**Background**

A consumer brand sells spare parts for small radio-controlled cars and has them made under contract. It needs a metal-gear steering servo of the 25 g class, of the five-wire kind: the car's receiver drives the motor and closes the position loop. Owners fit it themselves with a screwdriver. Expected volume is 100,000 a year.

**Goals**

- Stall torque of 0.44 N m (4.5 kg cm) and 0.10 s per 60° unloaded, both at 6 V.
- Hold 1.1 kg at 10 mm from the output axis continuously.
- Driven travel of 180°. If the receiver drives past it at full torque, nothing may break.
- Free play at the output of no more than 1°.
- The owner can open it and change a worn gear.

**Constraints**

- The car's opening is 36 x 15.4 mm, and under its rim, at the output end, a lead channel 10 mm wide reaches 8 mm further out.
- Four chassis screws stand on 42.4 x 7.5 mm, in soft 4.2 mm rubber bushes that are squeezed in from the ends. The output axis lies on the centreline, 15.2 mm from the nearer pair.
- Room: 22.5 mm below the mounting face and 15.5 mm above it, shaft included.
- Horns have the 25-tooth, 5.9 mm hobby spline and an M3 centre screw. A steering link pulls up to 44 N.
- Mass no more than 28 g with the lead.
- The receiver gives 4.8 to 6 V at up to 2 A for the motor, and 3.3 V at up to 1 mA for position sensing, which returns a proportional voltage. Its socket has five ways at 1.5 mm pitch. Lead at least 70 mm.
- Dry-weather running, with dust and vibration. The car's servo saver takes kerb blows.

The maker builds small electromechanical drives, with press, plastics, machining, powder-metal, die-casting, winding and electronics shops, and catalogue suppliers.

The designer's answer:

### A ratio with almost no freedom

60° in 0.10 s is 100 rpm. A brushed N20 motor with rare-earth magnets can stand upright in this body: 12 x 10 x 15 mm, 23,000 rpm unloaded and 3.6 mN m at stall.

- Speed allows a ratio of at most 23,000 / 100 = 230.
- Torque, at 55% efficiency with worn grease, needs at least 440 / (3.6 x 0.55) = 222.

I take 10:48, 12:48, 10:40 and 12:35, which is 224. Stall current is 1.6 A, inside the receiver's 2 A.

The load cases are stall (0.44 N m), a 44 N link pull at the shaft's tip, stall against an end stop, and 0.11 N m held continuously. Fresh grease can lift the efficiency to 65% and stall to 0.52 N m, which makes the stall forces below 18% higher.

### Fitting the train over the motor

| Choice | Taken | Alternative | Why it loses |
|---|---|---|---|
| Motor | upright | lying along the case | needs a right-angle stage |
| Stages | four | three of about 6:1 | a 10-tooth pinion of module 0.25 needs a 61-tooth wheel, 15 mm across, in a 13.2 mm room |
| Lower shaft end | ball bearing | the sensor's own bush | nearly 80 N would land on the sensor at the end stops |
| Sensor | 5 kΩ potentiometer | magnetic angle chip | such chips usually draw several mA; the track draws 3.3 V / 5 kΩ = 0.66 mA |

The axes stand in one row: the output at x = -6 mm, the centre pin at 2.225 and the outer pin at 9.725. The first and third gears share the centre pin. The motor axis, at 9.475, lies almost under the outer pin, so that pin stands on a bridge over the motor pinion. The second gear is domed to reach down round the bridge.

Each wheel lies above the one before, so every gear drops in singly. The stack is the motor from 2 to 17 mm, the gears from 18 to 26.8 mm, and the upper bearing to 29.5 mm. The case ends at 30.4 mm and the shaft at 34 mm. With the lugs' underside at 20.3 mm, 13.7 mm stands above the mounting face.

### Teeth that carry 72 N

At stall the last mesh carries 0.44 N m / 6.125 mm = 72 N. Over a 2.6 mm face at module 0.35 that is 79 MPa before the tooth's form factor. With a factor of about 4, the root sees some 320 MPa. Steel at 42 HRC, with a tensile strength of about 1,300 MPa, carries this in a single stall; fatigue from repeated stalls has still to be worked out.

The faces grow with the load: 0.8, 1, 1.6 and 2.6 mm. The small pinions have positive profile shift, and their wheels the same amount negative, so the centre distances stay nominal. The compound gears turn on hardened needle rollers of 1.5 and 1 mm, with 0.02 mm of play.

### Bearings and the steering link

The bearings' mid-planes are 12.05 mm apart. The link's 44 N at the tip puts 44 x 17.8 / 12.05 = 65 N on the upper bearing, and the teeth, which push with 72 / cos 20° = 77 N, can add 58 N. An MR106 (6 x 10 x 2.5 mm) has a static rating of about 200 N. Below sits a 693 (3 x 8 x 3 mm).

The lugs belong to the top cover, which also holds the upper bearing, so the link load takes a short path to the chassis. The prying load is 44 x 13.7 / 7.5 = 80 N, or 40 N per screw. Acting 3.5 mm from the end wall on half of a 2.2 mm lug, it gives about 25 MPa, against some 100 MPa for moist glass-filled nylon. That is for one pull: the lug's root is a notch, sharp on the underside, and may need a round there to last.

### Stopping before the sensor does

A fin under the output wheel meets a block on the deck 5° beyond each end of travel. At stall the force is 0.44 N m / 5.4 mm = 82 N on about 3 mm² of face, some 30 MPa. The lower bearing sees under 80 N from the stop and teeth together, against a static rating of about 180 N. The potentiometer's track spans 270°, so the stops act well before its ends.

The potentiometer's split shaft springs against the flats of a socket in the output gear. This adds no lost motion to the feedback.

### Keeping two mouldings on the same axes

Both pins and the output shaft run from the deck to the cover. The deck stands 1.2 mm into the cover and sets it sideways with 0.03 mm of clearance per side. Two keys midway between the gear pins set it lengthwise. The deck's ends stand 0.2 mm clear, so unequal shrinkage in length cannot force the joint. Every mesh has one gear on the centre pin, so its seat is the datum, and the other seats are held to 0.06 mm from it.

### Materials and processes at 100,000 a year

| Piece | Material | Process and what it asks |
|---|---|---|
| Top, middle and bottom case | PA6-GF30 | injection moulded; 0.5° draft, walls near 1 mm |
| Output gear | stainless steel 420 | metal injection moulded, tapped, hardened, journals ground |
| Three compound gears | 42CrMo4 | metal injection moulded, bores reamed, hardened |
| Motor pinion | 42CrMo4 | as above, left unhardened for its press fit |
| Pin seats (2 + 1) | brass C360 | turned and reamed |
| Grommet | NBR | rubber moulded, with a slide for the slot |
| Board | FR4 | etched and assembled |
| Label | PET | die cut |

A hob has no room to run out where a compound gear's pinion meets its wheel or dome. Moulding makes wheel and pinion one piece.

Bought parts are the motor, potentiometer, bearings, needle rollers, plug and thread-forming screws.

### Five wires and a small board

Red and black feed the motor; orange, white and yellow serve the track. The five 0.9 mm cores pass a grommet low in the output end and are soldered to a passive board under the deck. Two short wires run along the floor to the motor. The potentiometer is pegged to the board, which floats on its two screws until the collar has centred itself under the output.

### Assembly and repair

1. Press one pin seat, the outer pin and the lower bearing into the middle case, and fit the centre pin.
2. Press the pinion onto the motor, and bond the motor in from below.
3. Lower the first, second, third and output gears in turn, and grease them.
4. Fit the top cover with its seats and bearing.
5. Thread the lead through the grommet, solder lead and potentiometer to the board, screw it in at mid travel and connect the motor; then fit the grommet and bottom cover.
6. Drive four 1.4 x 22 mm screws from below, and stick on the label.

For a gear change, the owner removes the four screws and lifts the top cover. If the motor pinion is worn, the other gears, the centre pin and both covers move to a new middle case.

### Check against the brief

| Target | Verdict |
|---|---|
| 0.44 N m stall | to be tested: 3.6 mN m x 224 x 0.55 = 0.44 N m, with no margin for the resistance of the motor's cut-out, or if the worn train falls below 55%. The cut-out will cost some torque, so a stronger motor, within the receiver's 2 A, must be chosen with it |
| 0.10 s per 60° | to be tested: 23,000 / 224 = 103 rpm, which leaves 3% for the train's own drag; if that takes more, the motor must also be faster |
| 1.1 kg at 10 mm, continuous | to be tested: a quarter of stall, about 0.4 A, 0.6 W in a closed nylon case |
| 180° travel, safe overrun | travel met, stops at ±95°; repeated stop impacts to be tested. **Missed** if held there: 6 V x 1.6 A = 9.6 W can burn out the motor, so a resettable cut-out that the stall current itself heats must break the feed; its room, trip point and resistance have to be worked out |
| Free play 1° | **missed**: the teeth alone give 0.9°, and bores and bearings bring it to an estimated 1.4°, or 2° where the seats stand furthest apart |
| Owner can change gears | partly met: four screws give access to the output gear and the three compound gears; the motor pinion is pressed on and its motor bonded in, so that pinion is changed only with the middle case, which is sold as a spare complete with lower bearing, pin seat, outer pin, motor, pinion, sensor, lead and grommet |
| Opening and lead channel | met once seated: 35.6 x 15 mm body; grommet 8 mm wide and 4 mm out, which leaves 4 mm for the lead to turn. The grommet cannot fold into the 36 - 35.6 = 0.4 mm beside the body, so the servo must go in tilted, grommet end first: to be tested |
| Chassis screws and axis | met: 42.4 x 7.5 mm, 4.2 mm holes with 2.8 mm mouths for the soft bushes, axis at 15.2 mm |
| Height | met: 20.3 of 22.5 mm below, 13.7 of 15.5 mm above |
| Horn | met: 25 teeth, 5.9 mm, M3 |
| 44 N link | met for a single pull: 65 + 1.18 x 58 = 133 N on the upper bearing, rated about 200 N, and 25 MPa in the lugs; the lugs' life under repeated pulls isn't shown |
| 28 g | estimated at 25 g; to be weighed |
| Supply and socket | met at stall: 1.6 A, 0.66 mA, five ways at 1.5 mm; **missed** on a sudden reversal at full speed, which can briefly draw up to 2 x 1.6 = 3.2 A unless the receiver limits it: to be tested. Can the buyer's receiver hold it to 2 A? A resistor here would cost stall torque |
| Lead 70 mm | met: about 80 mm beyond the grommet |
| Dust and vibration | to be tested, once the upper bearing has shields or the shaft a seal |

The free play is a deliberate trade. Tighter teeth would jam in some cases, because the moulded seats vary by 0.06 mm. Where they stand that much too far apart, each mesh gains 2 x 0.06 x tan 20° = 0.044 mm of backlash, in all 0.6° at the output, which makes 2°. To reach 1°, the seats in both mouldings would have to be bored after moulding and the backlash cut to suit; bores and bearings keep their 0.5°, so trial pieces must show whether teeth and seats stay within the other 0.5°. Will the buyer pay for that, or accept up to 2°? There is no gasket at the seams or shaft, so this is no servo for wet running, and fine dust can reach the grease. The upper bearing is an open one: before release it must get shields, which make it 3 mm wide, or the shaft a seal. There is no slip clutch, so a car without a servo saver will load the teeth directly. The first gear's pinion has only 0.46 mm of metal between bore and tooth root, and should be watched in life tests.

### Heat at full lock, and two questions

The model that follows has no cut-out, stronger motor, bearing shields, shaft seal or bored seats. Release waits for the cut-out and its motor, for the shields or seal, and for the buyer's answers on free play and reversal current.

design.py (build123d, millimetres) builds the pieces and their assembly, and ends with product, the parts list, where each made piece names the folder of its shop programs. Its other words: bodies: what moves as one, the first standing still; joins: how the copies of a body hold; joints: a tree, each at 0 in the pose drawn; stops: copies that meet at the end of a range; couples: gears, screws, belts and cables; cables: drawn only; order: each copy with the way it comes from, and how far; show: about six seconds of the product at work; part_of: the larger machine; yearly: how many are made in a year; spec: the ratings, loads, sizes and flows of such a product; drives: what moves each axis; tools: tool points with their payload; tolerances: datums, sizes and fits that matter, by piece. Part 1 of 2:

FILE: design.py
"""Five-wire metal-gear steering servo of the 25 g class: 4.5 kg cm, and 0.10 s per 60 deg, at 6 V."""

from collections import namedtuple
from math import acos, cos, hypot, pi, radians, sin, sqrt, tan

from build123d import *


# Case. x runs from the lead's end to the motor's end, z up from the underside.
case_l, case_w, case_h = 35.6, 15, 30.4
floor_seam_z, seam_z, seam_break = 2.2, 17, 0.1
corner_r, edge_r, draft_angle = 0.9, 0.2, 0.5
wall, rib_t, inside_r, room_corner_r, shut_off = 1, 0.8, 0.25, 0.5, 3
lip_play, lead_in, small_lead_in, edge_break = 0.1, 0.3, 0.2, 0.1

# Top cover: a full-width body with sloping shoulders, and a narrower hood on it
cover_l, cover_w, skirt_step = 35.4, 14.8, 0.08
shoulder_z, ledge_z, ledge_x, step_x, step_z, step_r = 26.2, 29.2, 9.3, 10, 28.1, 0.6
hood_w, hood_z, hood_x, hood_slope = 12.8, 29.8, 13.8, 30
boss_d, boss_edge_r, shaft_hole_d = 11.8, 0.35, 6.2
frame_x0, frame_x1, frame_z, frame_rim = 2.4, 11.6, 30.3, 0.6
label_z, label_t, label_gap, label_r = 29.9, 0.1, 0.15, 0.5
room_l, room_w, hood_room_l = 33.4, 13.2, 28.4
# The deck's sides set the cover across, and two keys near the centre pin set it lengthwise; the deck's ends stand clear
register_play, register_end_gap, register_band, key_w, key_y, key_play = 0.03, 0.2, 0.06, 1.2, 5.8, 0.02

# Mounting lugs, with four open slots for the chassis screws
lug_span, lug_z, lug_t, lug_r, lug_root_r = 48.2, 20.3, 2.2, 0.6, 0.3
mount_pitch_x, mount_pitch_y, mount_d, mount_mouth, mouth_r = 42.4, 7.5, 4.2, 2.8, 0.3

# Bottom cover and screws
base_edge_r, notch_d, notch_h = 0.6, 3.2, 1.2
screw_x, screw_y, screw_head_d, screw_head_h, screw_crown_r = 16.3, 6, 2.5, 1.1, 0.7
lip_h, lip_x, pad_l, pad_pitch = 0.8, -13, 4, 8
screw_d, screw_pitch, recess_w, case_screw_l, board_screw_l = 1.4, 0.45, 0.3, 22, 5
screw_hole_d, screw_boss_d, pilot_d, case_pilot_l, board_pilot_l = 1.6, 3.4, 1.2, 8, 5.6

# Gear train: four spur stages, 224 to 1, moulded in metal; each wheel is one piece with the next pinion
# The teeth are deep, with round roots. Their contact ratios are 1.49, 1.56, 1.46 and 1.40, and stay over 1.05 with the axes 0.125 further apart.
# The compound gears and the output gear are hardened. Backlash, taken off the wheels, and the room over the roots take up the band of the moulded seats and the run-out of the bores.
Gear = namedtuple("Gear", "module teeth shift tip_d root_d backlash")
pressure_angle, root_round = 20, 0.55  # the root's round rises by this share of the module, or to the base circle
motor_pinion, first_wheel = Gear(0.25, 10, 0.45, 3.22, 1.96, 0), Gear(0.25, 48, -0.45, 12.34, 11.08, 0.075)
first_pinion, second_wheel = Gear(0.25, 12, 0.4, 3.72, 2.44, 0), Gear(0.25, 48, -0.4, 12.34, 11.08, 0.075)
second_pinion, third_wheel = Gear(0.3, 10, 0.4, 3.84, 2.38, 0), Gear(0.3, 40, -0.4, 12.38, 10.96, 0.065)
third_pinion, output_wheel = Gear(0.35, 12, 0.35, 5.2, 3.5, 0), Gear(0.35, 35, -0.35, 12.6, 11, 0.065)


def pitch_r(gear):
    return gear.module * gear.teeth / 2


def base_r(gear):
    return pitch_r(gear) * cos(radians(pressure_angle))


def tip_r(gear):
    return gear.tip_d / 2


def root_r(gear):
    return gear.root_d / 2


# The axes stand in one row: the output, the centre pin, and the outer pin over the motor. The stops lie beyond the driven travel.
output_x, travel, overtravel = -6, 90, 5
centre_x = output_x + pitch_r(output_wheel) + pitch_r(third_pinion)
outer_x = centre_x + pitch_r(first_pinion) + pitch_r(second_wheel)
motor_x = centre_x + pitch_r(first_wheel) + pitch_r(motor_pinion)

# Heights in the train. Each wheel lies above the one before, so the gears go on singly, straight down; only their greased hubs rub
deck_z, well_z, well_gap, well_mouth, hub_proud, gear_float = 18.2, 17.8, 0.3, 4, 0.1, 0.2
motor_pinion_z, motor_pinion_h, motor_pinion_bore = 17.85, 1.2, 0.985
first_z, first_wheel_t = 18, 0.8
second_z, second_h, second_wheel_z, second_wheel_t = 21, 3.05, 19.3, 1
dome_d, dome_room_d, dome_t = 7.8, 6.4, 0.6
third_z, third_h, third_wheel_t = 21.95, 4.85, 1.6

# Gear pins (needle rollers to DIN 5402), their brass seats, and the bridge over the motor pinion
Pin = namedtuple("Pin", "d length z hub_d seat_d boss_d")
centre_pin, outer_pin = Pin(1.5, 13.8, 15, 2.4, 2.5, 4.6), Pin(1, 7.8, 19.8, 2, 2, 3.8)
gear_play, seat_play, pin_room, seat_h, seat_band, bore_band = 0.02, 0.005, 0.3, 2, 0.12, 0.04
press_strain = 0.01  # the seats and the outer pin are 1% tight in the nylon, and shut in at both ends
bridge_d, bridge_boss_d, bridge_roof_z = 5.9, 3.2, 19.3

# Output gear. The spline is the hobby standard 25T of 5.9 mm, with an M3 horn screw.
spline_teeth, spline_d, spline_root_d, spline_land = 25, 5.9, 5.2, 0.1
spline_z, shaft_top_z, spline_chamfer, horn_thread, horn_sink_d = case_h, 34, 0.4, 3, 3.7
horn_thread_l, horn_core_d, horn_core_l = 5, 2.5, 6.8
output_wheel_z, output_wheel_t, stem_d, collar_d = 24, 2.6, 3.7, 6.8
# A fin under the wheel meets either of two stops on the deck, face to face: 31 MPa at stall
fin_t, fin_z, stop_r, stop_z = 1.8, 18.45, 4.5, 20.25

# Ball bearings MR106 and 693 slide on the journals. The pockets are 0.5% tight, and the shaft's shoulders keep the rings in them
Bearing = namedtuple("Bearing", "name bore inner_ring outer_ring outside width balls")
upper_bearing, upper_bearing_z = Bearing("MR106", 6, 6.9, 8.9, 10, 2.5, 12), 27
lower_bearing, lower_bearing_z = Bearing("693", 3, 4.3, 6.7, 8, 3, 7), 14.7
journal_play, pocket_strain, pocket_band, end_play, ring_relief, boss_z, lower_boss_d = 0.004, 0.005, 0.05, 0.2, 0.1, 13.2, 10.4

# N20 motor with rare-earth magnets, its flats across the case
motor_d, motor_flats, motor_l, motor_z, motor_play, glue_gap = 12, 10, 15, 17, 0.02, 0.1
motor_boss_d, motor_boss_h, motor_shaft_d, motor_end_t, motor_float = 4, 0.7, 1, 1, 0.1
magnet_bore, armature_d, armature_l, armature_z, armature_slot, commutator_d = 8.4, 8, 8, -10.5, 1, 2
motor_tab_y, motor_tab_w, motor_tab_t, motor_tab_l, motor_wire_z = 4.2, 1.2, 0.2, 0.8, 1.5
cradle_z, cradle_rib_pitch, pad_gap = 6, 5, 0.25

# Potentiometer. Its collar centres it under the bearing; two pegs set it on the board, which floats on its screws until they are driven
pot_gap, pot_float, pot_peg_d, pot_peg_l, peg_hole_d = 0.15, 0.03, 0.8, 0.7, 0.85
pot_w, pot_h, pot_wall, pot_z, pot_collar_d, pot_collar_h, pot_play = 9.5, 3.6, 1, boss_z - pot_gap, 4.8, 1, 0.03
pot_foot_d, pot_foot_h, pot_foot_pitch, pot_leg_x, pot_leg_pitch, pot_leg_w, pot_leg_t, pot_leg_l = 1.2, 0.8, 8, 3.2, 2.5, 0.6, 0.3, 2.4
board_l, board_w, board_r, board_t, board_z = 16.8, 11.6, 1, 0.8, pot_z - pot_h - pot_foot_h
board_screw_x, board_boss_d, board_hole_d, wire_hole_d, leg_hole_d, lead_pad_x = 6.4, 2.9, 1.8, 0.6, 0.8, -2.6
# Its split shaft springs against the flats of the output gear's socket: no lost motion, and it slides at under 1 N, so that the bearings take all thrust
pot_shaft_d, pot_flats, pot_slit, prong_l, prong_pad_l, prong_spring, wiper_d = 1.8, 1.1, 0.4, 3.8, 0.7, 0.04, 7
socket_d, socket_flats, socket_depth = 2, 1.2, 3.6

# Lead and grommet
ways, core_d, lead_z, bend_r = 5, 0.9, 3.8, 3
core_colours = ("#f59a2e", "#f5c419", "white", "#e0343c", "black")
grommet_out, grommet_tip_w, grommet_tip_h, grommet_r = 4, 6.2, 2.6, 1
grommet_w, grommet_h, grommet_neck_w, grommet_neck_l, grommet_flange, grommet_squeeze = 8, 4.4, 6.4, 1.1, 0.9, 0.5
# The lead's middle core, and how far the ribbon has twisted from flat to upright there
lead_path = [(-26.5, 0, 4, 6), (-31, -0.3, 4.7, 25), (-35.5, -1.7, 5.4, 47), (-41, -5.5, 5.8, 70), (-45, -12.5, 5.5, 85), (-47.5, -21, 4.2, 90),
             (-47.4, -30.5, 3, 90), (-45.2, -37.8, 2.4, 90), (-42, -42.4, 2.4, 90), (-36.3, -44.2, 2.9, 90), (-30, -43.1, 3.9, 90), (-26.4, -41.7, 4.3, 90)]

# Plug, on the JST ZH pitch of 1.5 mm
plug_pitch, plug_l, plug_t, plug_h = 1.5, 4, 2.2, 7.8
plug_flange_l, plug_flange_t, plug_flange_h, plug_key_l, plug_key_t, plug_key_h = 0.6, 2.8, 9, 1.8, 1.2, 0.3
contact_w, contact_t, contact_nose, window_l, tongue_l, tongue_slit = 0.9, 1.4, 0.4, 0.9, 1.5, 0.25
plug_x, plug_y, plug_yaw, plug_tilt = -22, -39.9, 28, 9.5

slope = tan(radians(draft_angle))
bay_l, bay_w = case_l - 2 * wall, case_w - 2 * wall
label_x, label_l, label_w = (frame_x0 + frame_x1) / 2, frame_x1 - frame_x0 - 2 * frame_rim, hood_w - 2 * frame_rim
register_y = room_w / 2 - register_play
first_h, key_x, well_r = third_z - first_z, (centre_x + outer_x) / 2, tip_r(first_wheel) + well_gap
centre_seat_z, outer_seat_z, deck_seat_z = third_z + third_h + gear_float, second_z + second_h + gear_float, first_z - seat_h
top_seats = [(centre_x, centre_pin, centre_seat_z), (outer_x, outer_pin, outer_seat_z)]
output_wheel_top, stop_angle = output_wheel_z + output_wheel_t, travel + overtravel
collar_top, lower_shoulder_z = upper_bearing_z - end_play, lower_bearing_z + lower_bearing.width
seat_proud, board_under = first_z - well_z, board_z - board_t
grommet_slot, grommet_neck_h = (ways * core_d, core_d), 2 * (lead_z - floor_seam_z)
screw_places = [(i * screw_x, j * screw_y) for i in (-1, 1) for j in (-1, 1)]
board_screw_places = [(output_x + i * board_screw_x, 0) for i in (-1, 1)]
ways_across = [k - (ways - 1) / 2 for k in range(ways)]
lead_pads = [(lead_pad_x, -k * plug_pitch) for k in ways_across]
pot_pads = [(pot_leg_x, k * pot_leg_pitch) for k in (1, 0, -1)]
pot_pegs = [(-pot_foot_pitch / 2, j * pot_foot_pitch / 2) for j in (1, -1)]
motor_pads = [(board_screw_x, j * motor_tab_y) for j in (1, -1)]
UP = (Align.CENTER, Align.CENTER, Align.MIN)
AHEAD = (Align.MIN, Align.CENTER, Align.CENTER)


# Sketches and features that several pieces share


def level(z):
    return Plane.XY.offset(z)


def upright(x):
    return Axis((x, 0, 0), (0, 0, 1))


def polar(r, angle):
    return r * cos(angle), r * sin(angle)


def half_section(x, *corners):
    """Half the section of a round feature that stands at x on the centre plane, from (radius, height) pairs."""
    with BuildSketch(Plane.XZ, mode=Mode.PRIVATE) as profile:
        Polygon((x, corners[0][1]), *[(x + r, z) for r, z in corners], (x, corners[-1][1]), align=None)
    return profile.sketch


def drafted(outline, height):
    """A level outline drawn up or down, its sides leaning in by the draft."""
    with BuildPart(mode=Mode.PRIVATE) as prism:
        extrude(outline, amount=abs(height), dir=(0, 0, height))
        draft(prism.faces().sort_by(Axis.Z)[1:-1], Plane(outline.bounding_box().center(), z_dir=(0, 0, height)), draft_angle)
    return prism.part


def room_outline(length, width, z, inset=0.0, corner=room_corner_r):
    """The inside of a case part at height z: a rectangle less the four screw bosses."""
    reach = screw_boss_d / 2 + inset
    with BuildSketch(level(z), mode=Mode.PRIVATE) as outline:
        Rectangle(length - 2 * inset, width - 2 * inset)
        with GridLocations(2 * (screw_x + reach), 2 * (screw_y + reach), 2, 2):
            RectangleRounded(4 * reach, 4 * reach, reach - edge_r, mode=Mode.SUBTRACT)
        on_wall = lambda v: min(length / 2 - abs(v.X), width / 2 - abs(v.Y)) < inset + 1e-3
        fillet(outline.vertices().filter_by(on_wall), corner)
    return outline.sketch


def pilot_hole(depth):
    """The core hole in which a screw forms its thread, with its lead-in."""
    r = pilot_d / 2
    with BuildPart(mode=Mode.PRIVATE) as hole:
        revolve(half_section(0, (screw_hole_d / 2, 0), (r, lead_in), (r - slope * depth / 2, depth)), Axis.Z)
    return hole.part


def half_tooth(gear, r):
    """Half the angle that an involute tooth spans at radius r."""
    a, b = radians(pressure_angle), acos(min(1, base_r(gear) / r))
    thickness = gear.module * (pi / 2 + 2 * gear.shift * tan(a)) - gear.backlash
    return thickness / (2 * pitch_r(gear)) + tan(a) - a - tan(b) + b


def teeth_outline(gear, z=0.0):
    """Involute flanks, tip lands and round roots; the first tooth is on +x."""
    pitch, base, steps = 2 * pi / gear.teeth, base_r(gear), 6
    foot = max(base, root_r(gear) + root_round * gear.module)
    first, last = (sqrt(r * r - base * base) for r in (foot, tip_r(gear)))
    radii = [hypot(base, first + (last - first) * (n / steps) ** 0.7) for n in range(steps + 1)]
    edges = []
    for k in range(gear.teeth):
        rising, falling = ([Vector(*polar(r, k * pitch + side * half_tooth(gear, r)), z) for r in radii] for side in (-1, 1))
        land, root, next_foot = (Vector(*polar(*at), z) for at in ((tip_r(gear), k * pitch), (root_r(gear), (k + 0.5) * pitch), (foot, (k + 1) * pitch - half_tooth(gear, foot))))
        edges += [Edge.make_spline(rising), Edge.make_three_point_arc(rising[-1], land, falling[-1]), Edge.make_spline(falling[::-1]), Edge.make_three_point_arc(falling[0], root, next_foot)]
    return Face(Wire(edges))


# Top cover


def shoulder_profile(drop=0.0):
    """Side view of the full-width body, lowered by drop."""
    end = cover_l / 2 + wall
    left = shoulder_z - wall * (ledge_z - shoulder_z) / (cover_l / 2 - ledge_x)
    right = shoulder_z - wall * (step_z - shoulder_z) / (cover_l / 2 - step_x)
    top = [(end, right), (step_x - drop / 2, step_z), (ledge_x - drop / 2, ledge_z), (-ledge_x, ledge_z), (-end, left)]
    with BuildSketch(Plane.XZ, mode=Mode.PRIVATE) as profile:
        Polygon((-end, 0), (end, 0), *[(x, z - drop) for x, z in top], align=None)
    return profile.sketch


def hood(inset=0.0):
    """The hood with its label frame; with an inset, the room inside it."""
    top, foot = hood_z - inset, shoulder_z - 2 * wall
    x = hood_x - inset * tan(radians(45 - hood_slope / 2))
    run, lean = (top - foot) * tan(radians(hood_slope)), (frame_z - hood_z) * tan(radians(hood_slope / 2))
    frame = [] if inset else [(frame_x1 + lean, top), (frame_x1, frame_z), (frame_x0, frame_z), (frame_x0 - lean, top)]
    with BuildPart(mode=Mode.PRIVATE) as body:
        with BuildSketch(level(foot)):
            Rectangle(hood_room_l if inset else case_l, hood_w - 2 * inset + 2 * slope * (hood_z - foot))
        extrude(amount=case_h - foot, taper=draft_angle)
        with BuildSketch(Plane.XZ):
            Polygon((-x - run, foot), (x + run, foot), (x, top), *frame, (-x, top), align=None)
        extrude(amount=case_w, both=True, mode=Mode.INTERSECT)
        fillet(body.edges().filter_by(lambda e: e.bounding_box().max.Z > top - edge_r), inside_r if inset else edge_r)
    return body.part


def lugs():
    with BuildSketch(level(lug_z), mode=Mode.PRIVATE) as plan:
        RectangleRounded(lug_span, cover_w - 2 * slope * (lug_z - seam_z), lug_r)
        with GridLocations(mount_pitch_x, mount_pitch_y, 2, 2):
            Circle(mount_d / 2, mode=Mode.SUBTRACT)
        with GridLocations(lug_span, mount_pitch_y, 2, 2):
            Rectangle(lug_span - mount_pitch_x, mount_mouth, mode=Mode.SUBTRACT)
        fillet(plan.vertices().filter_by(lambda v: abs(v.X) > mount_pitch_x / 2 and abs(v.Y) < (mount_pitch_y + mount_d) / 2), mouth_r)
    with BuildPart(mode=Mode.PRIVATE) as plate:
        add(drafted(plan.sketch, lug_t))
        fillet(plate.edges().group_by(Axis.Z)[-1], edge_r)
    return plate.part


def under_lugs():
    """The space below both lugs, where the end walls are drafted the other way."""
    x, lean = cover_l / 2 - corner_r - edge_r, (lug_z - seam_z) * tan(radians(shut_off))
    with BuildPart(mode=Mode.PRIVATE) as space:
        with BuildSketch(Plane.XZ):
            Polygon((x - lean, seam_z), (2 * case_l, seam_z), (2 * case_l, lug_z), (x, lug_z), align=None)
            mirror(about=Plane.YZ)
        extrude(amount=3 * case_w, both=True)
    return space.part


def key_block(play, top):
    """A key, or with play its keyway, from the seam up; it has its size at the seam."""
    grown = play + slope * (top - seam_z)
    with BuildSketch(level(top), mode=Mode.PRIVATE) as plan:
        with Locations((key_x, key_y + wall)):
            Rectangle(key_w + 2 * grown, 2 * (wall + grown))
    return drafted(plan.sketch, seam_z - top)


def key():
    """A rib on the cover's side wall, with a lead-in at the seam."""
    with BuildPart(mode=Mode.PRIVATE) as rib:
        add(key_block(0, ledge_z))
        chamfer(rib.edges().group_by(Axis.Z)[0], lead_in)
    return rib.part


def gear_room():
    """The room in the top cover, less the keys, the bearing housing, the pin bosses and the rib that ties them."""
    with BuildPart(mode=Mode.PRIVATE) as room:
        add(drafted(room_outline(room_l, room_w, seam_z), ledge_z - seam_z))
        extrude(shoulder_profile(wall), amount=case_w, both=True, mode=Mode.INTERSECT)
        fillet(room.edges().filter_by(lambda e: e.bounding_box().min.Z > lug_z), inside_r)
        add(hood(wall))
        add([key(), key().mirror(Plane.XZ)], mode=Mode.SUBTRACT)
        for x, d, z in [(output_x, upper_bearing.outside + 2 * wall, upper_bearing_z)] + [(x, pin.boss_d, z + seat_proud) for x, pin, z in top_seats]:
            revolve(half_section(x, (d / 2, z), (d / 2 + slope * (hood_z - z), hood_z)), upright(x), mode=Mode.SUBTRACT)
        with Locations((key_x, 0, centre_seat_z + lead_in)):
            Box(outer_x - centre_x, rib_t, hood_z - centre_seat_z, align=UP, mode=Mode.SUBTRACT)
    return room.part


def lug_roots():
    """The blends between the lugs and the end walls."""
    top = lug_z + lug_t
    lean = slope * (top - seam_z)
    with BuildPart(mode=Mode.PRIVATE) as blend:
        with BuildSketch(level(top)):
            RectangleRounded(cover_l - 2 * lean, cover_w - 2 * lean, corner_r - lean)
        extrude(amount=wall, taper=draft_angle)
        with Locations((0, 0, top - wall)):
            Box(lug_span, 2 * case_w, wall, align=UP)
        fillet(blend.edges().filter_by(lambda e: abs(e.center().Z - top) < 1e-3 and e.bounding_box().max.X < case_l / 2 and e.bounding_box().min.X > -case_l / 2), lug_root_r)
        with Locations((0, 0, top - edge_r)):
            Box(case_l + wall, cover_w - 2 * (lean + edge_r), wall, align=UP, mode=Mode.INTERSECT)
    return blend.part


def make_top_cover():
    with BuildPart() as cover:
        with BuildSketch(level(seam_z)):
            RectangleRounded(cover_l, cover_w, corner_r)
        extrude(amount=case_h - seam_z, taper=draft_angle)
        extrude(shoulder_profile(), amount=case_w, both=True, mode=Mode.INTERSECT)
        fillet(cover.edges().filter_by(Axis.Y).filter_by(lambda e: e.center().Z > step_z - edge_r), step_r)
        on_rim = lambda e: abs(e.center().Y) > wall or abs(e.center().X) > hood_x
        fillet(cover.edges().filter_by(lambda e: e.bounding_box().min.Z > lug_z).filter_by(on_rim), edge_r)
        add(under_lugs(), mode=Mode.SUBTRACT)
        with BuildSketch(level(lug_z), mode=Mode.PRIVATE) as skirt:
            RectangleRounded(cover_l, cover_w - 2 * skirt_step, corner_r)
        add(drafted(skirt.sketch, seam_z - lug_z))
        add([lugs(), lug_roots()])
        add(hood())
        # Round boss over the output bearing
        with Locations((output_x, 0, hood_z)):
            Cylinder(boss_d / 2, case_h - hood_z, align=UP)
        rims = cover.edges().filter_by(GeomType.CIRCLE).filter_by(lambda e: abs(e.radius - boss_d / 2) < 1e-3).sort_by(Axis.Z)
        fillet(rims[0], edge_r)
        fillet(cover.edges().group_by(Axis.Z)[-1], boss_edge_r)
        # Label recess
        with BuildSketch(level(frame_z)):
            with Locations((label_x, 0)):
                RectangleRounded(label_l, label_w, label_r)
        extrude(amount=label_z - frame_z, mode=Mode.SUBTRACT)
        add(gear_room(), mode=Mode.SUBTRACT)
        # Bearing pocket, relieved over the inner ring
        r, relief, top = upper_bearing.outside * (1 - pocket_strain) / 2, upper_bearing.outer_ring / 2, upper_bearing_z + upper_bearing.width
        revolve(half_section(output_x, (r + lead_in, upper_bearing_z), (r, upper_bearing_z + lead_in), (r, top), (relief, top), (relief, top + ring_relief),
                             (shaft_hole_d / 2, top + ring_relief), (shaft_hole_d / 2, case_h)), upright(output_x), mode=Mode.SUBTRACT)
        # Pockets for the pin seats, and pilots for the case screws
        for x, pin, z in top_seats:
            r, mouth, clear = pin.seat_d * (1 - press_strain) / 2, z + seat_proud, (pin.d + pin_room) / 2
            beyond = [(clear, z + seat_h), (clear, pin.z + pin.length + pin_room)] if pin.z + pin.length > z + seat_h else []
            revolve(half_section(x, (r + lead_in, mouth), (r, mouth + lead_in), (r, z + seat_h), *beyond), upright(x), mode=Mode.SUBTRACT)
        with Locations(*[(x, y, seam_z) for x, y in screw_places]):
            add(pilot_hole(case_pilot_l), mode=Mode.SUBTRACT)
    return cover.part


# Middle case


def motor_bay():
    """The room under the deck, less its walls, ribs and bosses."""
    top, step = motor_z, seam_z - wall
    near, far = motor_x - motor_flats / 2 - glue_gap, motor_x + motor_flats / 2 + glue_gap
    with BuildPart(mode=Mode.PRIVATE) as bay:
        for outline, height in ((room_outline(bay_l, bay_w, floor_seam_z), step - floor_seam_z), (room_outline(room_l, room_w, step, wall), top - step)):
            add(drafted(outline, height))
            fillet(bay.edges().group_by(Axis.Z)[-1], inside_r)
        with BuildSketch(level(top)):
            with Locations((motor_x, 0)):
                Circle(motor_d / 2 + glue_gap)
                Rectangle(far - near, case_w, mode=Mode.INTERSECT)
        extrude(amount=step - top)
        # A cross wall and two ribs hold the motor by its flats; the wires pass under the wall
        lean = slope * (top - cradle_z)
        with BuildSketch(Plane.XZ):
            Polygon((near - lean - rib_t, cradle_z), (near - lean - lead_in, cradle_z), (near - lean, cradle_z + 2 * lead_in), (near, top), (near - 2 * lean - rib_t, top), align=None)
        extrude(amount=case_w, both=True, mode=Mode.SUBTRACT)
        with BuildSketch(level(cradle_z)):
            with Locations(*[(far + lean, j * cradle_rib_pitch / 2) for j in (-1, 1)]):
                Rectangle(case_l / 2 - far, rib_t, align=(Align.MIN, Align.CENTER))
        extrude(amount=top - cradle_z, taper=-draft_angle, mode=Mode.SUBTRACT)
        # Bosses for the lower bearing, the centre seat and the board's screws, tied by ribs
        bosses = [(output_x, lower_boss_d, boss_z), (centre_x, centre_pin.seat_d + 2 * rib_t, centre_pin.z - rib_t)]
        for x, d, z in bosses + [(x, board_boss_d, board_z) for x, _ in board_screw_places]:
            revolve(half_section(x, (d / 2, z), (d / 2 + slope * (top - z), top)), upright(x), mode=Mode.SUBTRACT)
        with Locations((output_x, 0, boss_z + lead_in)):
            Box(2 * board_screw_x, rib_t, top - boss_z, align=UP, mode=Mode.SUBTRACT)
            Box(rib_t, case_w, top - boss_z, align=UP, mode=Mode.SUBTRACT)
        # The wall goes round the keyways
        with Locations(*[(key_x - wall, j * key_y, step) for j in (-1, 1)]):
            Box(key_w + wall, 2 * rib_t, top - step, align=UP, mode=Mode.SUBTRACT)
    return bay.part


def lead_notch():
    """The opening for the grommet in the end wall."""
    with BuildPart(mode=Mode.PRIVATE) as notch:
        with BuildSketch(level(floor_seam_z)):
            with Locations((-(case_l - wall) / 2, 0)):
                Rectangle(4 * wall, grommet_neck_w)
        extrude(amount=grommet_neck_h, taper=shut_off)
    return notch.part


def pinion_room():
    """The motor's pilot bore, and the room for its pinion under the bridge."""
    r, lean = (motor_boss_d + motor_play) / 2, (bridge_roof_z - well_z) * tan(radians(shut_off))
    with BuildPart(mode=Mode.PRIVATE) as room:
        revolve(half_section(motor_x, (r + small_lead_in, motor_z), (r, motor_z + small_lead_in), (r, well_z), (r - lean, bridge_roof_z)), upright(motor_x))
    return room.part


def screw_way():
    """A case screw's hole through the middle case."""
    height = seam_z - floor_seam_z
    with BuildPart(mode=Mode.PRIVATE) as hole:
        Cone(screw_hole_d / 2 + slope * height, screw_hole_d / 2, height, align=UP)
    return hole.part


def stop():
    """The block on the back of the deck that the output gear's fin meets."""
    face = fin_t / 2 - slope * (output_wheel_z - deck_z)
    with BuildSketch(level(deck_z), mode=Mode.PRIVATE) as plan:
        with Locations(Pos(output_x, 0) * Rot(0, 0, 180 - stop_angle) * Pos(stop_r, -face)):
            Rectangle(stop_r, centre_x - output_x - well_mouth / 2, align=(Align.MIN, Align.MAX))
        Rectangle(room_l, room_w - 2 * (register_play + lead_in + edge_break / 2), mode=Mode.INTERSECT)
    return drafted(plan.sketch, stop_z - deck_z)


def well():
    """The room of the first wheel, sunk into the deck and open upward."""
    with BuildPart(mode=Mode.PRIVATE) as room:
        with BuildSketch(level(well_z)):
            with Locations((centre_x, 0)):
                Circle(well_r)
                Rectangle(well_mouth, case_w)
        extrude(amount=second_z - well_z)
    return room.part


def make_middle_case():
    with BuildPart() as case:
        with BuildSketch(level(floor_seam_z)):
            RectangleRounded(case_l, case_w, corner_r)
        extrude(amount=seam_z - floor_seam_z, taper=draft_angle)
        chamfer(case.edges().group_by(Axis.Z)[-1], seam_break)
        # The deck stands up into the top cover and sets it in place
        add(drafted(room_outline(room_l, room_w + 2 * (register_end_gap - register_play), seam_z, register_end_gap, lead_in + edge_break / 2), deck_z - seam_z))
        chamfer(case.edges().group_by(Axis.Z)[-1], lead_in)
        keyway = Pos(0, -edge_break) * key_block(key_play, deck_z)
        add([keyway, keyway.mirror(Plane.XZ)], mode=Mode.SUBTRACT)
        add([stop(), stop().mirror(Plane.XZ)])
        # Bridge for the outer pin, open toward the first wheel
        for d, top in ((bridge_d, bridge_roof_z + wall), (bridge_boss_d, second_z)):
            revolve(half_section(outer_x, (d / 2, deck_z), (d / 2 - slope * (top - deck_z), top)), upright(outer_x))
        add(well(), mode=Mode.SUBTRACT)
        add([motor_bay(), lead_notch(), pinion_room()], mode=Mode.SUBTRACT)
        # Lower bearing pocket over the potentiometer's pilot, the seat's pocket and the outer pin's hole
        r, pilot = lower_bearing.outside * (1 - pocket_strain) / 2, pot_collar_d / 2 + pot_float
        revolve(half_section(output_x, (pilot + lead_in, boss_z), (pilot, boss_z + lead_in), (pilot, lower_bearing_z), (r, lower_bearing_z),
                             (r, deck_z - lead_in), (r + lead_in, deck_z)), upright(output_x), mode=Mode.SUBTRACT)
        r, clear = centre_pin.seat_d * (1 - press_strain) / 2, (centre_pin.d + pin_room) / 2
        revolve(half_section(centre_x, (clear, centre_pin.z), (clear, deck_seat_z), (r, deck_seat_z), (r, well_z - lead_in), (r + lead_in, well_z)), upright(centre_x), mode=Mode.SUBTRACT)
        r = outer_pin.d * (1 - press_strain) / 2
        revolve(half_section(outer_x, (r, outer_pin.z), (r, second_z - edge_break), (r + edge_break, second_z)), upright(outer_x), mode=Mode.SUBTRACT)
        with Locations(*[(x, y, floor_seam_z) for x, y in screw_places]):
            add(screw_way(), mode=Mode.SUBTRACT)
        with Locations(*[(x, y, board_z) for x, y in board_screw_places]):
            add(pilot_hole(board_pilot_l), mode=Mode.SUBTRACT)
    return case.part


def make_bottom_cover():
    with BuildPart() as cover:
        with BuildSketch(level(floor_seam_z), mode=Mode.PRIVATE) as rim:
            RectangleRounded(cover_l, cover_w, corner_r)
        add(drafted(rim.sketch, -floor_seam_z))
        fillet(cover.edges().group_by(Axis.Z)[0], base_edge_r)
        # A lip enters the middle case; it is broken at the grommet and beside the motor
        with BuildPart() as lip:
            add(drafted(room_outline(bay_l, bay_w, floor_seam_z, lip_play), lip_h))
            chamfer(lip.edges().group_by(Axis.Z)[-1], lead_in)
            split(bisect_by=Plane.YZ.offset(lip_x), keep=Keep.TOP)
            with Locations((motor_x - wall, 0, floor_seam_z)):
                Box(motor_flats, case_w, lip_h, align=UP, mode=Mode.SUBTRACT)
        # The tray, with pockets for the grommet's flange and the motor's end, and two pads under the motor
        with BuildPart(mode=Mode.SUBTRACT) as tray:
            add(drafted(room_outline(bay_l, bay_w, floor_seam_z + lip_h, lip_play + rib_t), wall - floor_seam_z - lip_h))
            fillet(tray.edges().group_by(Axis.Z)[0], inside_r)
            with Locations((-bay_l / 2, 0, lead_z)):
                Box(2 * grommet_neck_l, grommet_w + 2 * edge_r, grommet_h + 2 * edge_r, align=AHEAD)
            with BuildSketch(level(motor_z - motor_l - pad_gap)):
                with Locations((motor_x, 0)):
                    Circle(motor_d / 2 + pad_gap)
                    Rectangle(motor_flats + 2 * pad_gap, case_w, mode=Mode.INTERSECT)
            extrude(amount=2 * lip_h)
        with Locations(*[(motor_x + i * pad_pitch / 2, 0, wall) for i in (-1, 1)]):
            Box(rib_t, pad_l, motor_z - motor_l - pad_gap - wall, align=UP)
        # Corner notches for the screw heads
        with Locations(*screw_places):
            Cone(notch_d / 2 + notch_h * tan(radians(shut_off)), notch_d / 2, notch_h, align=UP, mode=Mode.SUBTRACT)
            Cylinder(screw_hole_d / 2, floor_seam_z, align=UP, mode=Mode.SUBTRACT)
    return cover.part


def make_grommet():
    """Strain relief about the lead's axis; x = 0 is the end wall's outer face. Its neck is drawn free; the bottom cover squeezes it onto the lead."""
    with BuildPart() as grommet:
        with BuildSketch(Plane.YZ):
            RectangleRounded(grommet_w, grommet_h, grommet_r)
        with BuildSketch(Plane.YZ.offset(-grommet_out)):
            RectangleRounded(grommet_tip_w, grommet_tip_h, grommet_r)
        loft()
        with BuildSketch(Plane.YZ):
            Trapezoid(grommet_neck_w, grommet_neck_h + grommet_squeeze, 90 - shut_off)
        extrude(amount=grommet_neck_l)
        with BuildSketch(Plane.YZ.offset(grommet_neck_l)):
            RectangleRounded(grommet_w, grommet_h, grommet_r)
        extrude(amount=grommet_flange)
        with BuildSketch(Plane.YZ):
            SlotOverall(*grommet_slot)
        extrude(amount=grommet_out, both=True, mode=Mode.SUBTRACT)
    return grommet.part


def make_label():
    with BuildPart() as label:
        with BuildSketch():
            RectangleRounded(label_l - 2 * label_gap, label_w - 2 * label_gap, label_r)
        extrude(amount=label_t)
    return label.part




def pinion(gear, z0, z1):
    """Teeth between two heights, chamfered on top, where the mating wheel comes down into mesh."""
    r, c = tip_r(gear), gear.module / 2
    with BuildPart(mode=Mode.PRIVATE) as teeth:
        extrude(teeth_outline(gear, z0), amount=z1 - z0)
        revolve(half_section(0, (r + c, z0), (r + c, z1 - 2 * c), (r - c, z1)), Axis.Z, mode=Mode.INTERSECT)
    return teeth.part


def bore(d, height):
    r = d / 2
    with BuildPart(mode=Mode.PRIVATE) as hole:
        revolve(half_section(0, (r + edge_break, 0), (r, edge_break), (r, height - edge_break), (r + edge_break, height)), Axis.Z)
    return hole.part


def make_motor_pinion():
    with BuildPart() as gear:
        add(pinion(motor_pinion, 0, motor_pinion_h))
        add(bore(motor_pinion_bore, motor_pinion_h), mode=Mode.SUBTRACT)
    return gear.part


def flat_gear(wheel, wheel_t, its_pinion, height):
    """A wheel with its pinion on top, and a thrust hub at each end, for the centre pin."""
    with BuildPart() as gear:
        Cylinder(centre_pin.hub_d / 2, height, align=UP)
        extrude(teeth_outline(wheel, hub_proud), amount=wheel_t)
        add(pinion(its_pinion, hub_proud + wheel_t, height - hub_proud))
        add(bore(centre_pin.d + gear_play, height), mode=Mode.SUBTRACT)
    return gear.part


def make_first_gear():
    return flat_gear(first_wheel, first_wheel_t, first_pinion, first_h)


def make_second_gear():
    """Its dome reaches down round the bridge, so that the wheel lies just above the first wheel; the hub stands on z = 0."""
    under, top = second_wheel_z - second_z, hub_proud + dome_t
    with BuildPart() as gear:
        extrude(teeth_outline(second_wheel, under), amount=second_wheel_t)
        with Locations((0, 0, under)):
            Cylinder(dome_d / 2, top - under, align=UP)
            fillet(gear.edges().group_by(Axis.Z)[-1], lead_in)
            Cylinder(dome_room_d / 2, hub_proud - under, align=UP, mode=Mode.SUBTRACT)
        fillet(gear.edges().filter_by(lambda e: abs(e.center().Z - hub_proud) < 1e-3), edge_r)
        Cylinder(outer_pin.hub_d / 2, second_h, align=UP)
        add(pinion(second_pinion, top, second_h - hub_proud))
        add(bore(outer_pin.d + gear_play, second_h), mode=Mode.SUBTRACT)
    return gear.part


def make_third_gear():
    return flat_gear(third_wheel, third_wheel_t, third_pinion, third_h)


def output_blank(stock=0.0):
    """Wheel, stop fin, journals, spline and socket in one metal moulding, at their height in the case; stock is left on the journals and in the screw hole."""
    low, up = ((bearing.bore - journal_play) / 2 for bearing in (lower_bearing, upper_bearing))
    stem, collar, lean = stem_d / 2, collar_d / 2, slope * (stock > 0)
    foot = [(low - small_lead_in, lower_bearing_z), (low + stock, lower_bearing_z + small_lead_in + stock), (low + stock + lean * lower_bearing.width, lower_shoulder_z),
            (stem - slope * (output_wheel_z - lower_shoulder_z), lower_shoulder_z), (stem, output_wheel_z - edge_r), (stem + edge_r, output_wheel_z), (collar, output_wheel_z), (collar, collar_top)]
    journal = [(up + stock + lean * (spline_z - collar_top), collar_top), (up + stock, spline_z - edge_break - stock), (up - edge_break, spline_z)]
    tooth = [(d / 2, 2 * pi * part / spline_teeth + side * spline_land / spline_d) for d, part in ((spline_d, 0), (spline_root_d, 0.5)) for side in (-1, 1)]
    with BuildSketch(level(spline_z), mode=Mode.PRIVATE) as serration:
        Polygon(*[polar(r, angle + 2 * pi * k / spline_teeth) for k in range(spline_teeth) for r, angle in tooth], align=None)
    with BuildSketch(level(output_wheel_z), mode=Mode.PRIVATE) as fin:
        Rectangle(output_wheel.tip_d, fin_t, align=(Align.MAX, Align.CENTER))
        Circle(tip_r(output_wheel), mode=Mode.INTERSECT)
    with BuildPart(mode=Mode.PRIVATE) as gear:
        # The fin fills a tooth gap that never comes into mesh
        with BuildSketch(level(output_wheel_z)):
            add(teeth_outline(output_wheel))
            add(fin.sketch_local)
        extrude(amount=output_wheel_t)
        add(drafted(fin.sketch, fin_z - output_wheel_z))
        revolve(half_section(0, *foot, *journal), Axis.Z)
        with BuildPart():
            add(drafted(serration.sketch, shaft_top_z - spline_z))
            r, c = spline_d / 2, spline_chamfer
            revolve(half_section(0, (r + c, spline_z), (r + c, shaft_top_z - 2 * c), (r - c, shaft_top_z)), Axis.Z, mode=Mode.INTERSECT)
        # Cored hole for the horn screw, with its countersunk mouth
        core = horn_core_d / 2 - stock
        revolve(half_section(0, (core - lean * horn_core_l, shaft_top_z - horn_core_l), (core, shaft_top_z - horn_sink_d / 2 + core), (horn_sink_d / 2, shaft_top_z)), Axis.Z, mode=Mode.SUBTRACT)
        # Flatted socket for the potentiometer's shaft, with a lead-in on the flats
        with BuildPart(mode=Mode.SUBTRACT):
            flat, end = socket_flats / 2, lower_bearing_z + socket_depth
            with BuildSketch(Plane.YZ):
                Polygon((0, lower_bearing_z), (flat + small_lead_in, lower_bearing_z), (flat, lower_bearing_z + 2 * small_lead_in), (flat, end), (0, end), align=None)
                mirror(about=Plane.YZ)
            extrude(amount=socket_d, both=True)
            Cylinder(socket_d / 2, end, align=UP, mode=Mode.INTERSECT)
    return gear.part


def make_output_gear():
    with BuildPart() as gear:
        add(output_blank())
        with Locations((0, 0, shaft_top_z - horn_thread_l)):
            Cylinder(horn_thread / 2, horn_thread_l, align=UP, mode=Mode.SUBTRACT)
    return gear.part


def pin_seat(pin):
    """A brass bush. Its knurl stands proud of the turned size and bites into the nylon, but is drawn plain."""
    with BuildPart() as seat:
        Cylinder(pin.seat_d / 2, seat_h, align=UP)
        Cylinder((pin.d + seat_play) / 2, seat_h, align=UP, mode=Mode.SUBTRACT)
        chamfer(seat.edges().filter_by(GeomType.CIRCLE), edge_break)
    return seat.part


def make_pin_seat():
    return pin_seat(centre_pin)


def make_outer_pin_seat():
    return pin_seat(outer_pin)


def make_board():
    """Joins the lead to the motor and the potentiometer; it is fitted with its capacitors downward."""
    with BuildPart() as board:
        with BuildSketch():
            RectangleRounded(board_l, board_w, board_r)
            with GridLocations(2 * board_screw_x, 0, 2, 1):
                Circle(board_hole_d / 2, mode=Mode.SUBTRACT)
            with Locations(*lead_pads, *motor_pads):
                Circle(wire_hole_d / 2, mode=Mode.SUBTRACT)
            with Locations(*pot_pads):
                Circle(leg_hole_d / 2, mode=Mode.SUBTRACT)
            with Locations(*pot_pegs):
                Circle(peg_hole_d / 2, mode=Mode.SUBTRACT)
        extrude(amount=board_t)
    return board.part


# Bought parts


def make_pin(pin):
    with BuildPart() as roller:
        Cylinder(pin.d / 2, pin.length, align=UP)
        chamfer(roller.edges().filter_by(GeomType.CIRCLE), pin.d / 10)
    return roller.part


def make_screw(length):
    """Pan head with a cross recess; the shank points to -z."""
    with BuildPart() as screw:
        Cylinder(screw_head_d / 2, screw_head_h, align=UP)
        fillet(screw.edges().group_by(Axis.Z)[-1], screw_crown_r)
        fillet(screw.edges().group_by(Axis.Z)[0], edge_r)
        with Locations((0, 0, -length)):
            Cylinder(screw_d / 2, length, align=UP)
        chamfer(screw.edges().group_by(Axis.Z)[0], small_lead_in)
        with BuildSketch(level(screw_head_h)):
            Rectangle(screw_d, recess_w)
            Rectangle(recess_w, screw_d)
        extrude(amount=-screw_crown_r, mode=Mode.SUBTRACT)
    return screw.part


def make_outer_ring(bearing):
    """The outer ring; its balls are drawn as one with it, and without their cage."""
    ball_r, groove = (bearing.outer_ring - bearing.inner_ring) / 4 + 0.02, 0.03
    with BuildPart() as ring:
        Cylinder(bearing.outside / 2, bearing.width, align=UP)
        chamfer(ring.edges().filter_by(GeomType.CIRCLE), edge_break)
        Cylinder(bearing.outer_ring / 2, bearing.width, align=UP, mode=Mode.SUBTRACT)
        with Locations((0, 0, bearing.width / 2)):
            with PolarLocations((bearing.outer_ring + bearing.inner_ring) / 4 + groove, bearing.balls):
                Sphere(ball_r, rotation=(0, 0, 90))
    return ring.part


def make_inner_ring(bearing):
    with BuildPart() as ring:
        Cylinder(bearing.inner_ring / 2, bearing.width, align=UP)
        Cylinder(bearing.bore / 2, bearing.width, align=UP, mode=Mode.SUBTRACT)
    return ring.part


def make_motor_stator():
    """Can, magnets and brush cap with two tabs; the front face is at z = 0."""
    bush, room, back = (motor_shaft_d + motor_play) / 2, magnet_bore / 2, motor_end_t - motor_l
    with BuildPart() as can:
        with BuildSketch():
            Circle(motor_d / 2)
            Rectangle(motor_flats, motor_d, mode=Mode.INTERSECT)
        extrude(amount=-motor_l)
        fillet(can.edges().group_by(Axis.Z)[-1], lead_in)
        Cylinder(motor_boss_d / 2, motor_boss_h, align=UP)
        with Locations((0, 0, -motor_l - motor_boss_h)):
            Cylinder(motor_boss_d / 2, motor_boss_h, align=UP)
        with Locations(*[(0, j * motor_tab_y, -motor_l - motor_tab_l) for j in (-1, 1)]):
            Box(motor_tab_t, motor_tab_w, motor_tab_l, align=UP)
        revolve(half_section(0, (bush, -motor_l), (bush, back), (room, back), (room, -motor_end_t), (bush, -motor_end_t), (bush, motor_boss_h)), Axis.Z, mode=Mode.SUBTRACT)
    return can.part


def make_motor_rotor():
    """Shaft, commutator and three-pole armature."""
    shaft, hub, tip = motor_shaft_d / 2, commutator_d / 2, motor_pinion_z + motor_pinion_h - motor_z
    back, front = motor_end_t + motor_float - motor_l, -motor_end_t - motor_float
    with BuildPart() as rotor:
        with BuildSketch(level(armature_z)):
            Circle(armature_d / 2)
            with PolarLocations(armature_d / 2, 3):
                Rectangle(armature_d / 2, armature_slot, mode=Mode.SUBTRACT)
        extrude(amount=armature_l)
        revolve(half_section(0, (shaft, motor_float - motor_l), (shaft, back), (hub, back), (hub, front), (shaft, front), (shaft, tip)), Axis.Z)
    return rotor.part


def make_potentiometer():
    """Body with a pilot collar, four feet, two pegs and three legs; the face round the collar is at z = 0."""
    bush, room = (pot_shaft_d + pot_play) / 2, pot_w / 2 - pot_wall
    with BuildPart() as case:
        with BuildSketch():
            RectangleRounded(pot_w, pot_w, pot_wall)
        extrude(amount=-pot_h)
        Cylinder(pot_collar_d / 2, pot_collar_h, align=UP)
        with Locations((0, 0, -pot_h - pot_foot_h)):
            with GridLocations(pot_foot_pitch, pot_foot_pitch, 2, 2):
                Cylinder(pot_foot_d / 2, pot_foot_h, align=UP)
        with Locations(*[(x, y, -pot_h - pot_foot_h - pot_peg_l) for x, y in pot_pegs]):
            Cylinder(pot_peg_d / 2, pot_peg_l, align=UP)
        with Locations(*[(x, y, -pot_h - pot_leg_l) for x, y in pot_pads]):
            Box(pot_leg_t, pot_leg_w, pot_leg_l, align=UP)
        revolve(half_section(0, (room, pot_wall - pot_h), (room, -pot_wall), (bush, -pot_wall), (bush, pot_collar_h)), Axis.Z, mode=Mode.SUBTRACT)
    return case.part


def make_potentiometer_shaft():
    """Wiper disc, and a brass shaft that is split into two prongs. The pads at their tips are drawn free, a little into the socket's flats."""
    r, under, over, tip = pot_shaft_d / 2, pot_wall + pot_play - pot_h, -pot_wall - pot_play, pot_collar_h + prong_l
    slit, flat, pad = pot_slit / 2, pot_flats / 2, socket_flats / 2 + prong_spring
    with BuildPart() as shaft:
        with BuildSketch(Plane.YZ):
            Polygon((slit, pot_collar_h), (flat, pot_collar_h), (flat, tip - prong_pad_l - small_lead_in), (pad, tip - prong_pad_l), (pad, tip - lead_in),
                    (flat - edge_break, tip), (slit, tip), align=None)
            mirror(about=Plane.YZ)
        extrude(amount=r, both=True)
        revolve(half_section(0, (r, pot_collar_h), (r, tip - small_lead_in), (r - small_lead_in, tip)), Axis.Z, mode=Mode.INTERSECT)
        revolve(half_section(0, (wiper_d / 2, under), (wiper_d / 2, over), (r, over), (r, pot_collar_h)), Axis.Z)
    return shaft.part


def make_plug_housing():
    """The wires enter at x = 0; the ways lie along z, with their latch tongues on the -y face."""
    way_w = contact_w + edge_break
    with BuildPart() as plug:
        Box(plug_l, plug_t, plug_h, align=AHEAD)
        Box(plug_flange_l, plug_flange_t, plug_flange_h, align=AHEAD)
        Box(plug_key_l, plug_key_t, plug_h + 2 * plug_key_h, align=AHEAD)
        fillet(plug.edges().filter_by(Axis.X), edge_break)
        with Locations(*[(0, 0, k * plug_pitch) for k in ways_across]):
            Box(plug_l, contact_t, way_w, align=AHEAD, mode=Mode.SUBTRACT)
            with Locations((plug_l - window_l, -plug_t / 2, 0)):
                Box(window_l, plug_t, way_w, align=AHEAD, mode=Mode.SUBTRACT)
            with Locations((plug_l - window_l - tongue_l, -plug_t / 2, way_w / 2)):
                Box(tongue_l + window_l, plug_t, tongue_slit, align=AHEAD, mode=Mode.SUBTRACT)
    return plug.part


def make_plug_contact():
    """Crimp barrel, the shoulder that the tongue latches, and the nose that shows at the front."""
    with BuildPart() as contact:
        with Locations((plug_flange_l, 0, 0)):
            Box(plug_l - plug_flange_l, contact_t, contact_w, align=AHEAD)
        with Locations((plug_l - window_l, -plug_t / 4, 0)):
            Box(window_l - edge_r, plug_t / 2 - edge_r, contact_w, align=AHEAD)
            Box(window_l + contact_nose, plug_t / 2 - edge_break, contact_w / 2, align=AHEAD)
    return contact.part


# Places


def meshed(gear, turn, mate, toward):
    """The angle at which mate's teeth fall into those of gear, which stands at turn; mate lies in the direction toward."""
    return (toward + 180 + (180 - gear.teeth * (turn - toward)) / mate.teeth) % (360 / mate.teeth)


third_turn = meshed(output_wheel, 0, third_pinion, 0)
second_turn = meshed(third_wheel, third_turn, second_pinion, 0)
first_turn = meshed(second_wheel, second_turn, first_pinion, 180)
motor_turn = meshed(first_wheel, first_turn, motor_pinion, 0)
plug_place = Pos(plug_x, plug_y, plug_flange_h / 2 * cos(radians(plug_tilt))) * Rot(0, 0, plug_yaw) * Rot(0, -plug_tilt, 0)
above, below, inward = [0, 0, 1], [0, 0, -1], [1, 0, 0]


def lead_core(k):
    """Core k of the lead (-2 is orange, 2 is black), from its contact in the plug through the grommet to its hole in the board."""
    tip_x, pad_x = -case_l / 2 - grommet_out, output_x + lead_pad_x
    line = [Vector(tip_x, 0, lead_z), *[Vector(x, y, z) for x, y, z, _ in lead_path], plug_place.position]
    ribbon = []
    for before, at, after, (*_, twist) in zip(line, line[1:], line[2:], lead_path):
        way = ((at - before).normalized() + (after - at).normalized()).normalized()
        side = way.cross(Vector(above)).normalized()
        across = side * cos(radians(twist)) - side.cross(way) * sin(radians(twist))
        ribbon.insert(0, (at + across * (k * core_d), -way))
    contact = (plug_place * Pos(plug_flange_l, 0, -k * plug_pitch)).position
    back = (plug_place * Pos(-1, 0, 0)).position - plug_place.position
    inside = [((tip_x, k * core_d, lead_z), inward), ((-case_l / 2 + bend_r, k * core_d, lead_z), inward),
              ((pad_x, k * plug_pitch, board_under - core_d), above), ((pad_x, k * plug_pitch, board_under), above)]
    return [["case", list(at), list(way)] for at, way in [(contact, back), (contact + back * plug_flange_l, back), *ribbon, *inside]]


def motor_wire(side):
    """From the board down to the floor, and along it to one of the motor's tabs."""
    x, y = output_x + board_screw_x, side * motor_tab_y
    way = [((x, y, board_under), below), ((x, y, motor_wire_z + bend_r), below), ((x + bend_r, y, motor_wire_z), inward), ((motor_x - motor_tab_t / 2, y, motor_wire_z), inward)]
    return [["case", list(at), heading] for at, heading in way]

if __name__ == "__main__":
    seat, case_screw, board_screw, contact = make_pin_seat(), make_screw(case_screw_l), make_screw(board_screw_l), make_plug_contact()
    flip = Rot(180, 0, 0)
    assembly = Compound(children=[
        Location() * make_middle_case(),  # Middle case-1
        Location() * make_top_cover(),  # Top cover-1
        Location() * make_bottom_cover(),  # Bottom cover-1
        *[Pos(x, y, notch_h) * flip * case_screw for x, y in screw_places],  # Case screw
        Pos(label_x, 0, label_z) * make_label(),  # Label-1
        Pos(-case_l / 2, 0, lead_z) * make_grommet(),  # Grommet-1
        Pos(output_x, 0, 0) * make_output_gear(),  # Output gear-1
        Pos(output_x, 0, upper_bearing_z) * make_outer_ring(upper_bearing),  # Upper bearing outer ring-1
        Pos(output_x, 0, upper_bearing_z) * make_inner_ring(upper_bearing),  # Upper bearing inner ring-1
        Pos(output_x, 0, lower_bearing_z) * make_outer_ring(lower_bearing),  # Lower bearing outer ring-1
        Pos(output_x, 0, lower_bearing_z) * make_inner_ring(lower_bearing),  # Lower bearing inner ring-1
        *[Pos(centre_x, 0, z) * seat for z in (deck_seat_z, centre_seat_z)],  # Pin seat
        Pos(outer_x, 0, outer_seat_z) * make_outer_pin_seat(),  # Outer pin seat-1
        Pos(centre_x, 0, centre_pin.z) * make_pin(centre_pin),  # Centre pin-1
        Pos(outer_x, 0, outer_pin.z) * make_pin(outer_pin),  # Outer pin-1
        Pos(centre_x, 0, third_z) * Rot(0, 0, third_turn) * make_third_gear(),  # Third gear-1
        Pos(outer_x, 0, second_z) * Rot(0, 0, second_turn) * make_second_gear(),  # Second gear-1
        Pos(centre_x, 0, first_z) * Rot(0, 0, first_turn) * make_first_gear(),  # First gear-1
        Pos(motor_x, 0, motor_pinion_z) * Rot(0, 0, motor_turn) * make_motor_pinion(),  # Motor pinion-1
        Pos(motor_x, 0, motor_z) * make_motor_stator(),  # Motor stator-1
        Pos(motor_x, 0, motor_z) * make_motor_rotor(),  # Motor rotor-1
        Pos(output_x, 0, pot_z) * make_potentiometer(),  # Potentiometer-1
        Pos(output_x, 0, pot_z) * make_potentiometer_shaft(),  # Potentiometer shaft-1
        Pos(output_x, 0, board_z) * flip * make_board(),  # Board-1
        *[Pos(x, y, board_under) * flip * board_screw for x, y in board_screw_places],  # Board screw
        plug_place * make_plug_housing(),  # Plug housing-1
        *[plug_place * Pos(0, 0, k * plug_pitch) * contact for k in ways_across],  # Plug contact
    ])

nylon = {"material": "PA6-GF30", "finish": "#2e2d30 plastic"}
moulded_steel = {"material": "alloy steel 42CrMo4", "finish": "steel"}
motor = "N20 brushed DC motor with rare-earth magnets, 6 V, 23000 rpm unloaded, 3.6 mN m and 1.6 A at stall"
potentiometer = "servo potentiometer 5 kilohm, 270 deg, split flatted shaft"
plug = "5-way connector plug with crimp contacts, 1.5 mm pitch, 50 V 2 A"


def tapping_screw(length):
    return {"bought": f"thread-forming pan head screw for plastics {screw_d} x {length}", "material": "steel", "finish": "nickel",
            "threads": [{"male": True, "d": screw_d, "pitch": -screw_pitch, "from": [0, 0, 0], "to": [0, 0, -length]}]}


def needle(pin):
    return {"bought": f"hardened needle roller DIN 5402 {pin.d} x {pin.length}", "material": "bearing steel 100Cr6", "finish": "steel"}


def bearing_ring(bearing, grams):
    return {"bought": f"ball bearing {bearing.name}, {bearing.bore} x {bearing.outside} x {bearing.width}", "material": "bearing steel 100Cr6", "finish": "steel", "grams": grams}


def hinge(name, x, z):
    return {"name": name, "type": "hinge", "on": "case", "moves": name, "at": [x, 0, z], "axis": above}


def register_faces(side, flank):
    """The side of the register opposite the datum, and both flanks of each key or keyway."""
    spots = [(output_x, -side), *[(key_x + i * flank, j * (key_y + lead_in)) for i in (-1, 1) for j in (-1, 1)]]
    return [{"at": [x, y, seam_z + wall / 2], "place": register_band} for x, y in spots]


def put(*copies, way=above):
    return {"put": list(copies), "from": way, "travel": 25}


product = {
    "name": "Five-wire metal-gear steering servo, 25 g",
    "yearly": 100000,
    "part_of": "radio-controlled car",
    "pieces": {
        "Top cover": {"folder": "top_cover", **nylon},
        "Middle case": {"folder": "middle_case", **nylon},
        "Bottom cover": {"folder": "bottom_cover", **nylon},
        "Grommet": {"folder": "grommet", "material": "rubber NBR", "finish": "black rubber"},
        "Label": {"folder": "label", "material": "PET", "finish": "#f4877d plastic"},
        "Output gear": {"folder": "output_gear", "material": "stainless steel 420", "finish": "stainless steel"},
        "Third gear": {"folder": "third_gear", **moulded_steel},
        "Second gear": {"folder": "second_gear", **moulded_steel},
        "First gear": {"folder": "first_gear", **moulded_steel},
        "Motor pinion": {"folder": "motor_pinion", **moulded_steel},
        "Pin seat": {"folder": "pin_seat", "material": "brass C360", "finish": "brass"},
        "Outer pin seat": {"folder": "outer_pin_seat", "material": "brass C360", "finish": "brass"},
        "Board": {"folder": "board", "material": "FR4", "finish": "green plastic"},
        "Case screw": tapping_screw(case_screw_l),
        "Board screw": tapping_screw(board_screw_l),
        "Centre pin": needle(centre_pin),
        "Outer pin": needle(outer_pin),
        "Upper bearing outer ring": bearing_ring(upper_bearing, 0.37),
        "Upper bearing inner ring": bearing_ring(upper_bearing, 0.18),
        "Lower bearing outer ring": bearing_ring(lower_bearing, 0.42),
        "Lower bearing inner ring": bearing_ring(lower_bearing, 0.18),
        "Motor stator": {"bought": motor, "material": "steel", "finish": "zinc steel", "grams": 3.5},
        "Motor rotor": {"bought": motor, "material": "steel", "finish": "copper", "grams": 1.9},
        "Potentiometer": {"bought": potentiometer, "material": "PBT-GF30", "finish": "black plastic", "grams": 0.5},
        "Potentiometer shaft": {"bought": potentiometer, "material": "brass C360", "finish": "brass", "grams": 0.2},
        "Plug housing": {"bought": plug, "material": "PA6", "finish": "white plastic", "grams": 0.06},
        "Plug contact": {"bought": plug, "material": "phosphor bronze", "finish": "tin", "grams": 0.02},
    },
    "bodies": {
        "case": ["Middle case-1"],
        "output": ["Output gear-1", "Upper bearing inner ring-1", "Lower bearing inner ring-1", "Potentiometer shaft-1"],
        "third gear": ["Third gear-1"],
        "second gear": ["Second gear-1"],
        "first gear": ["First gear-1"],
        "rotor": ["Motor rotor-1", "Motor pinion-1"],
    },
    "joins": [
        ["Pin seat-1", "Middle case-1", "press"], ["Pin seat-2", "Top cover-1", "press"], ["Outer pin seat-1", "Top cover-1", "press"],
        ["Outer pin-1", "Middle case-1", "press"], ["Motor pinion-1", "Motor rotor-1", "press"],
        ["Lower bearing outer ring-1", "Middle case-1", "press"], ["Upper bearing outer ring-1", "Top cover-1", "press"],
        ["Motor stator-1", "Middle case-1", "glue"], ["Potentiometer-1", "Board-1", "solder"], ["Label-1", "Top cover-1", "glue"],
    ],
    "joints": [
        {**hinge("output", output_x, upper_bearing_z), "range": [-travel, travel]},
        hinge("third gear", centre_x, third_z),
        hinge("second gear", outer_x, second_z),
        hinge("first gear", centre_x, first_z),
        hinge("rotor", motor_x, motor_z),
    ],
    "stops": [{"joint": "output", "at": end, "between": ["Output gear-1", "Middle case-1"]} for end in (-stop_angle, stop_angle)],
    "couples": [
        {"follows": "third gear", "drive": "output", "ratio": -output_wheel.teeth / third_pinion.teeth, "between": ["Third gear-1", "Output gear-1"]},
        {"follows": "second gear", "drive": "third gear", "ratio": -third_wheel.teeth / second_pinion.teeth, "between": ["Second gear-1", "Third gear-1"]},
        {"follows": "first gear", "drive": "second gear", "ratio": -second_wheel.teeth / first_pinion.teeth, "between": ["First gear-1", "Second gear-1"]},
        {"follows": "rotor", "drive": "first gear", "ratio": -first_wheel.teeth / motor_pinion.teeth, "between": ["Motor pinion-1", "First gear-1"]},
    ],
    # 3.6 mN m x 224 x 55% (teeth and pins with worn grease; 65% when fresh) = 0.44 N m at stall, a quarter of it lasting; 23000 rpm / 224 gives 0.10 s per 60 deg
    "drives": [{"joint": "output", "by": ["Motor stator-1", "Motor rotor-1"], "rated": 0.11, "peak": 0.44, "speed": 600, "brake": False}],
    "tools": [{"on": "Output gear-1", "at": [output_x, 0, shaft_top_z], "payload_kg": 1.1}],
    # Motor rail: 4.8 to 6 V, 1.6 A at stall, from the receiver's H-bridge over red and black to the board (100 nF across it), and on to the motor's tabs.
    # Sensor rail: 3.3 V, 0.7 mA, from the receiver over orange and white to the ends of the track; the wiper returns over yellow.
    # The receiver closes the position loop and cuts the drive; the servo has no brake, fan or stop button.
    "cables": [
        *[{"d": core_d, "finish": f"{colour} plastic", "through": lead_core(k)} for k, colour in zip(ways_across, core_colours)],
        *[{"d": core_d, "finish": f"{colour} plastic", "through": motor_wire(side)} for side, colour in zip((-1, 1), core_colours[-2:])],
    ],
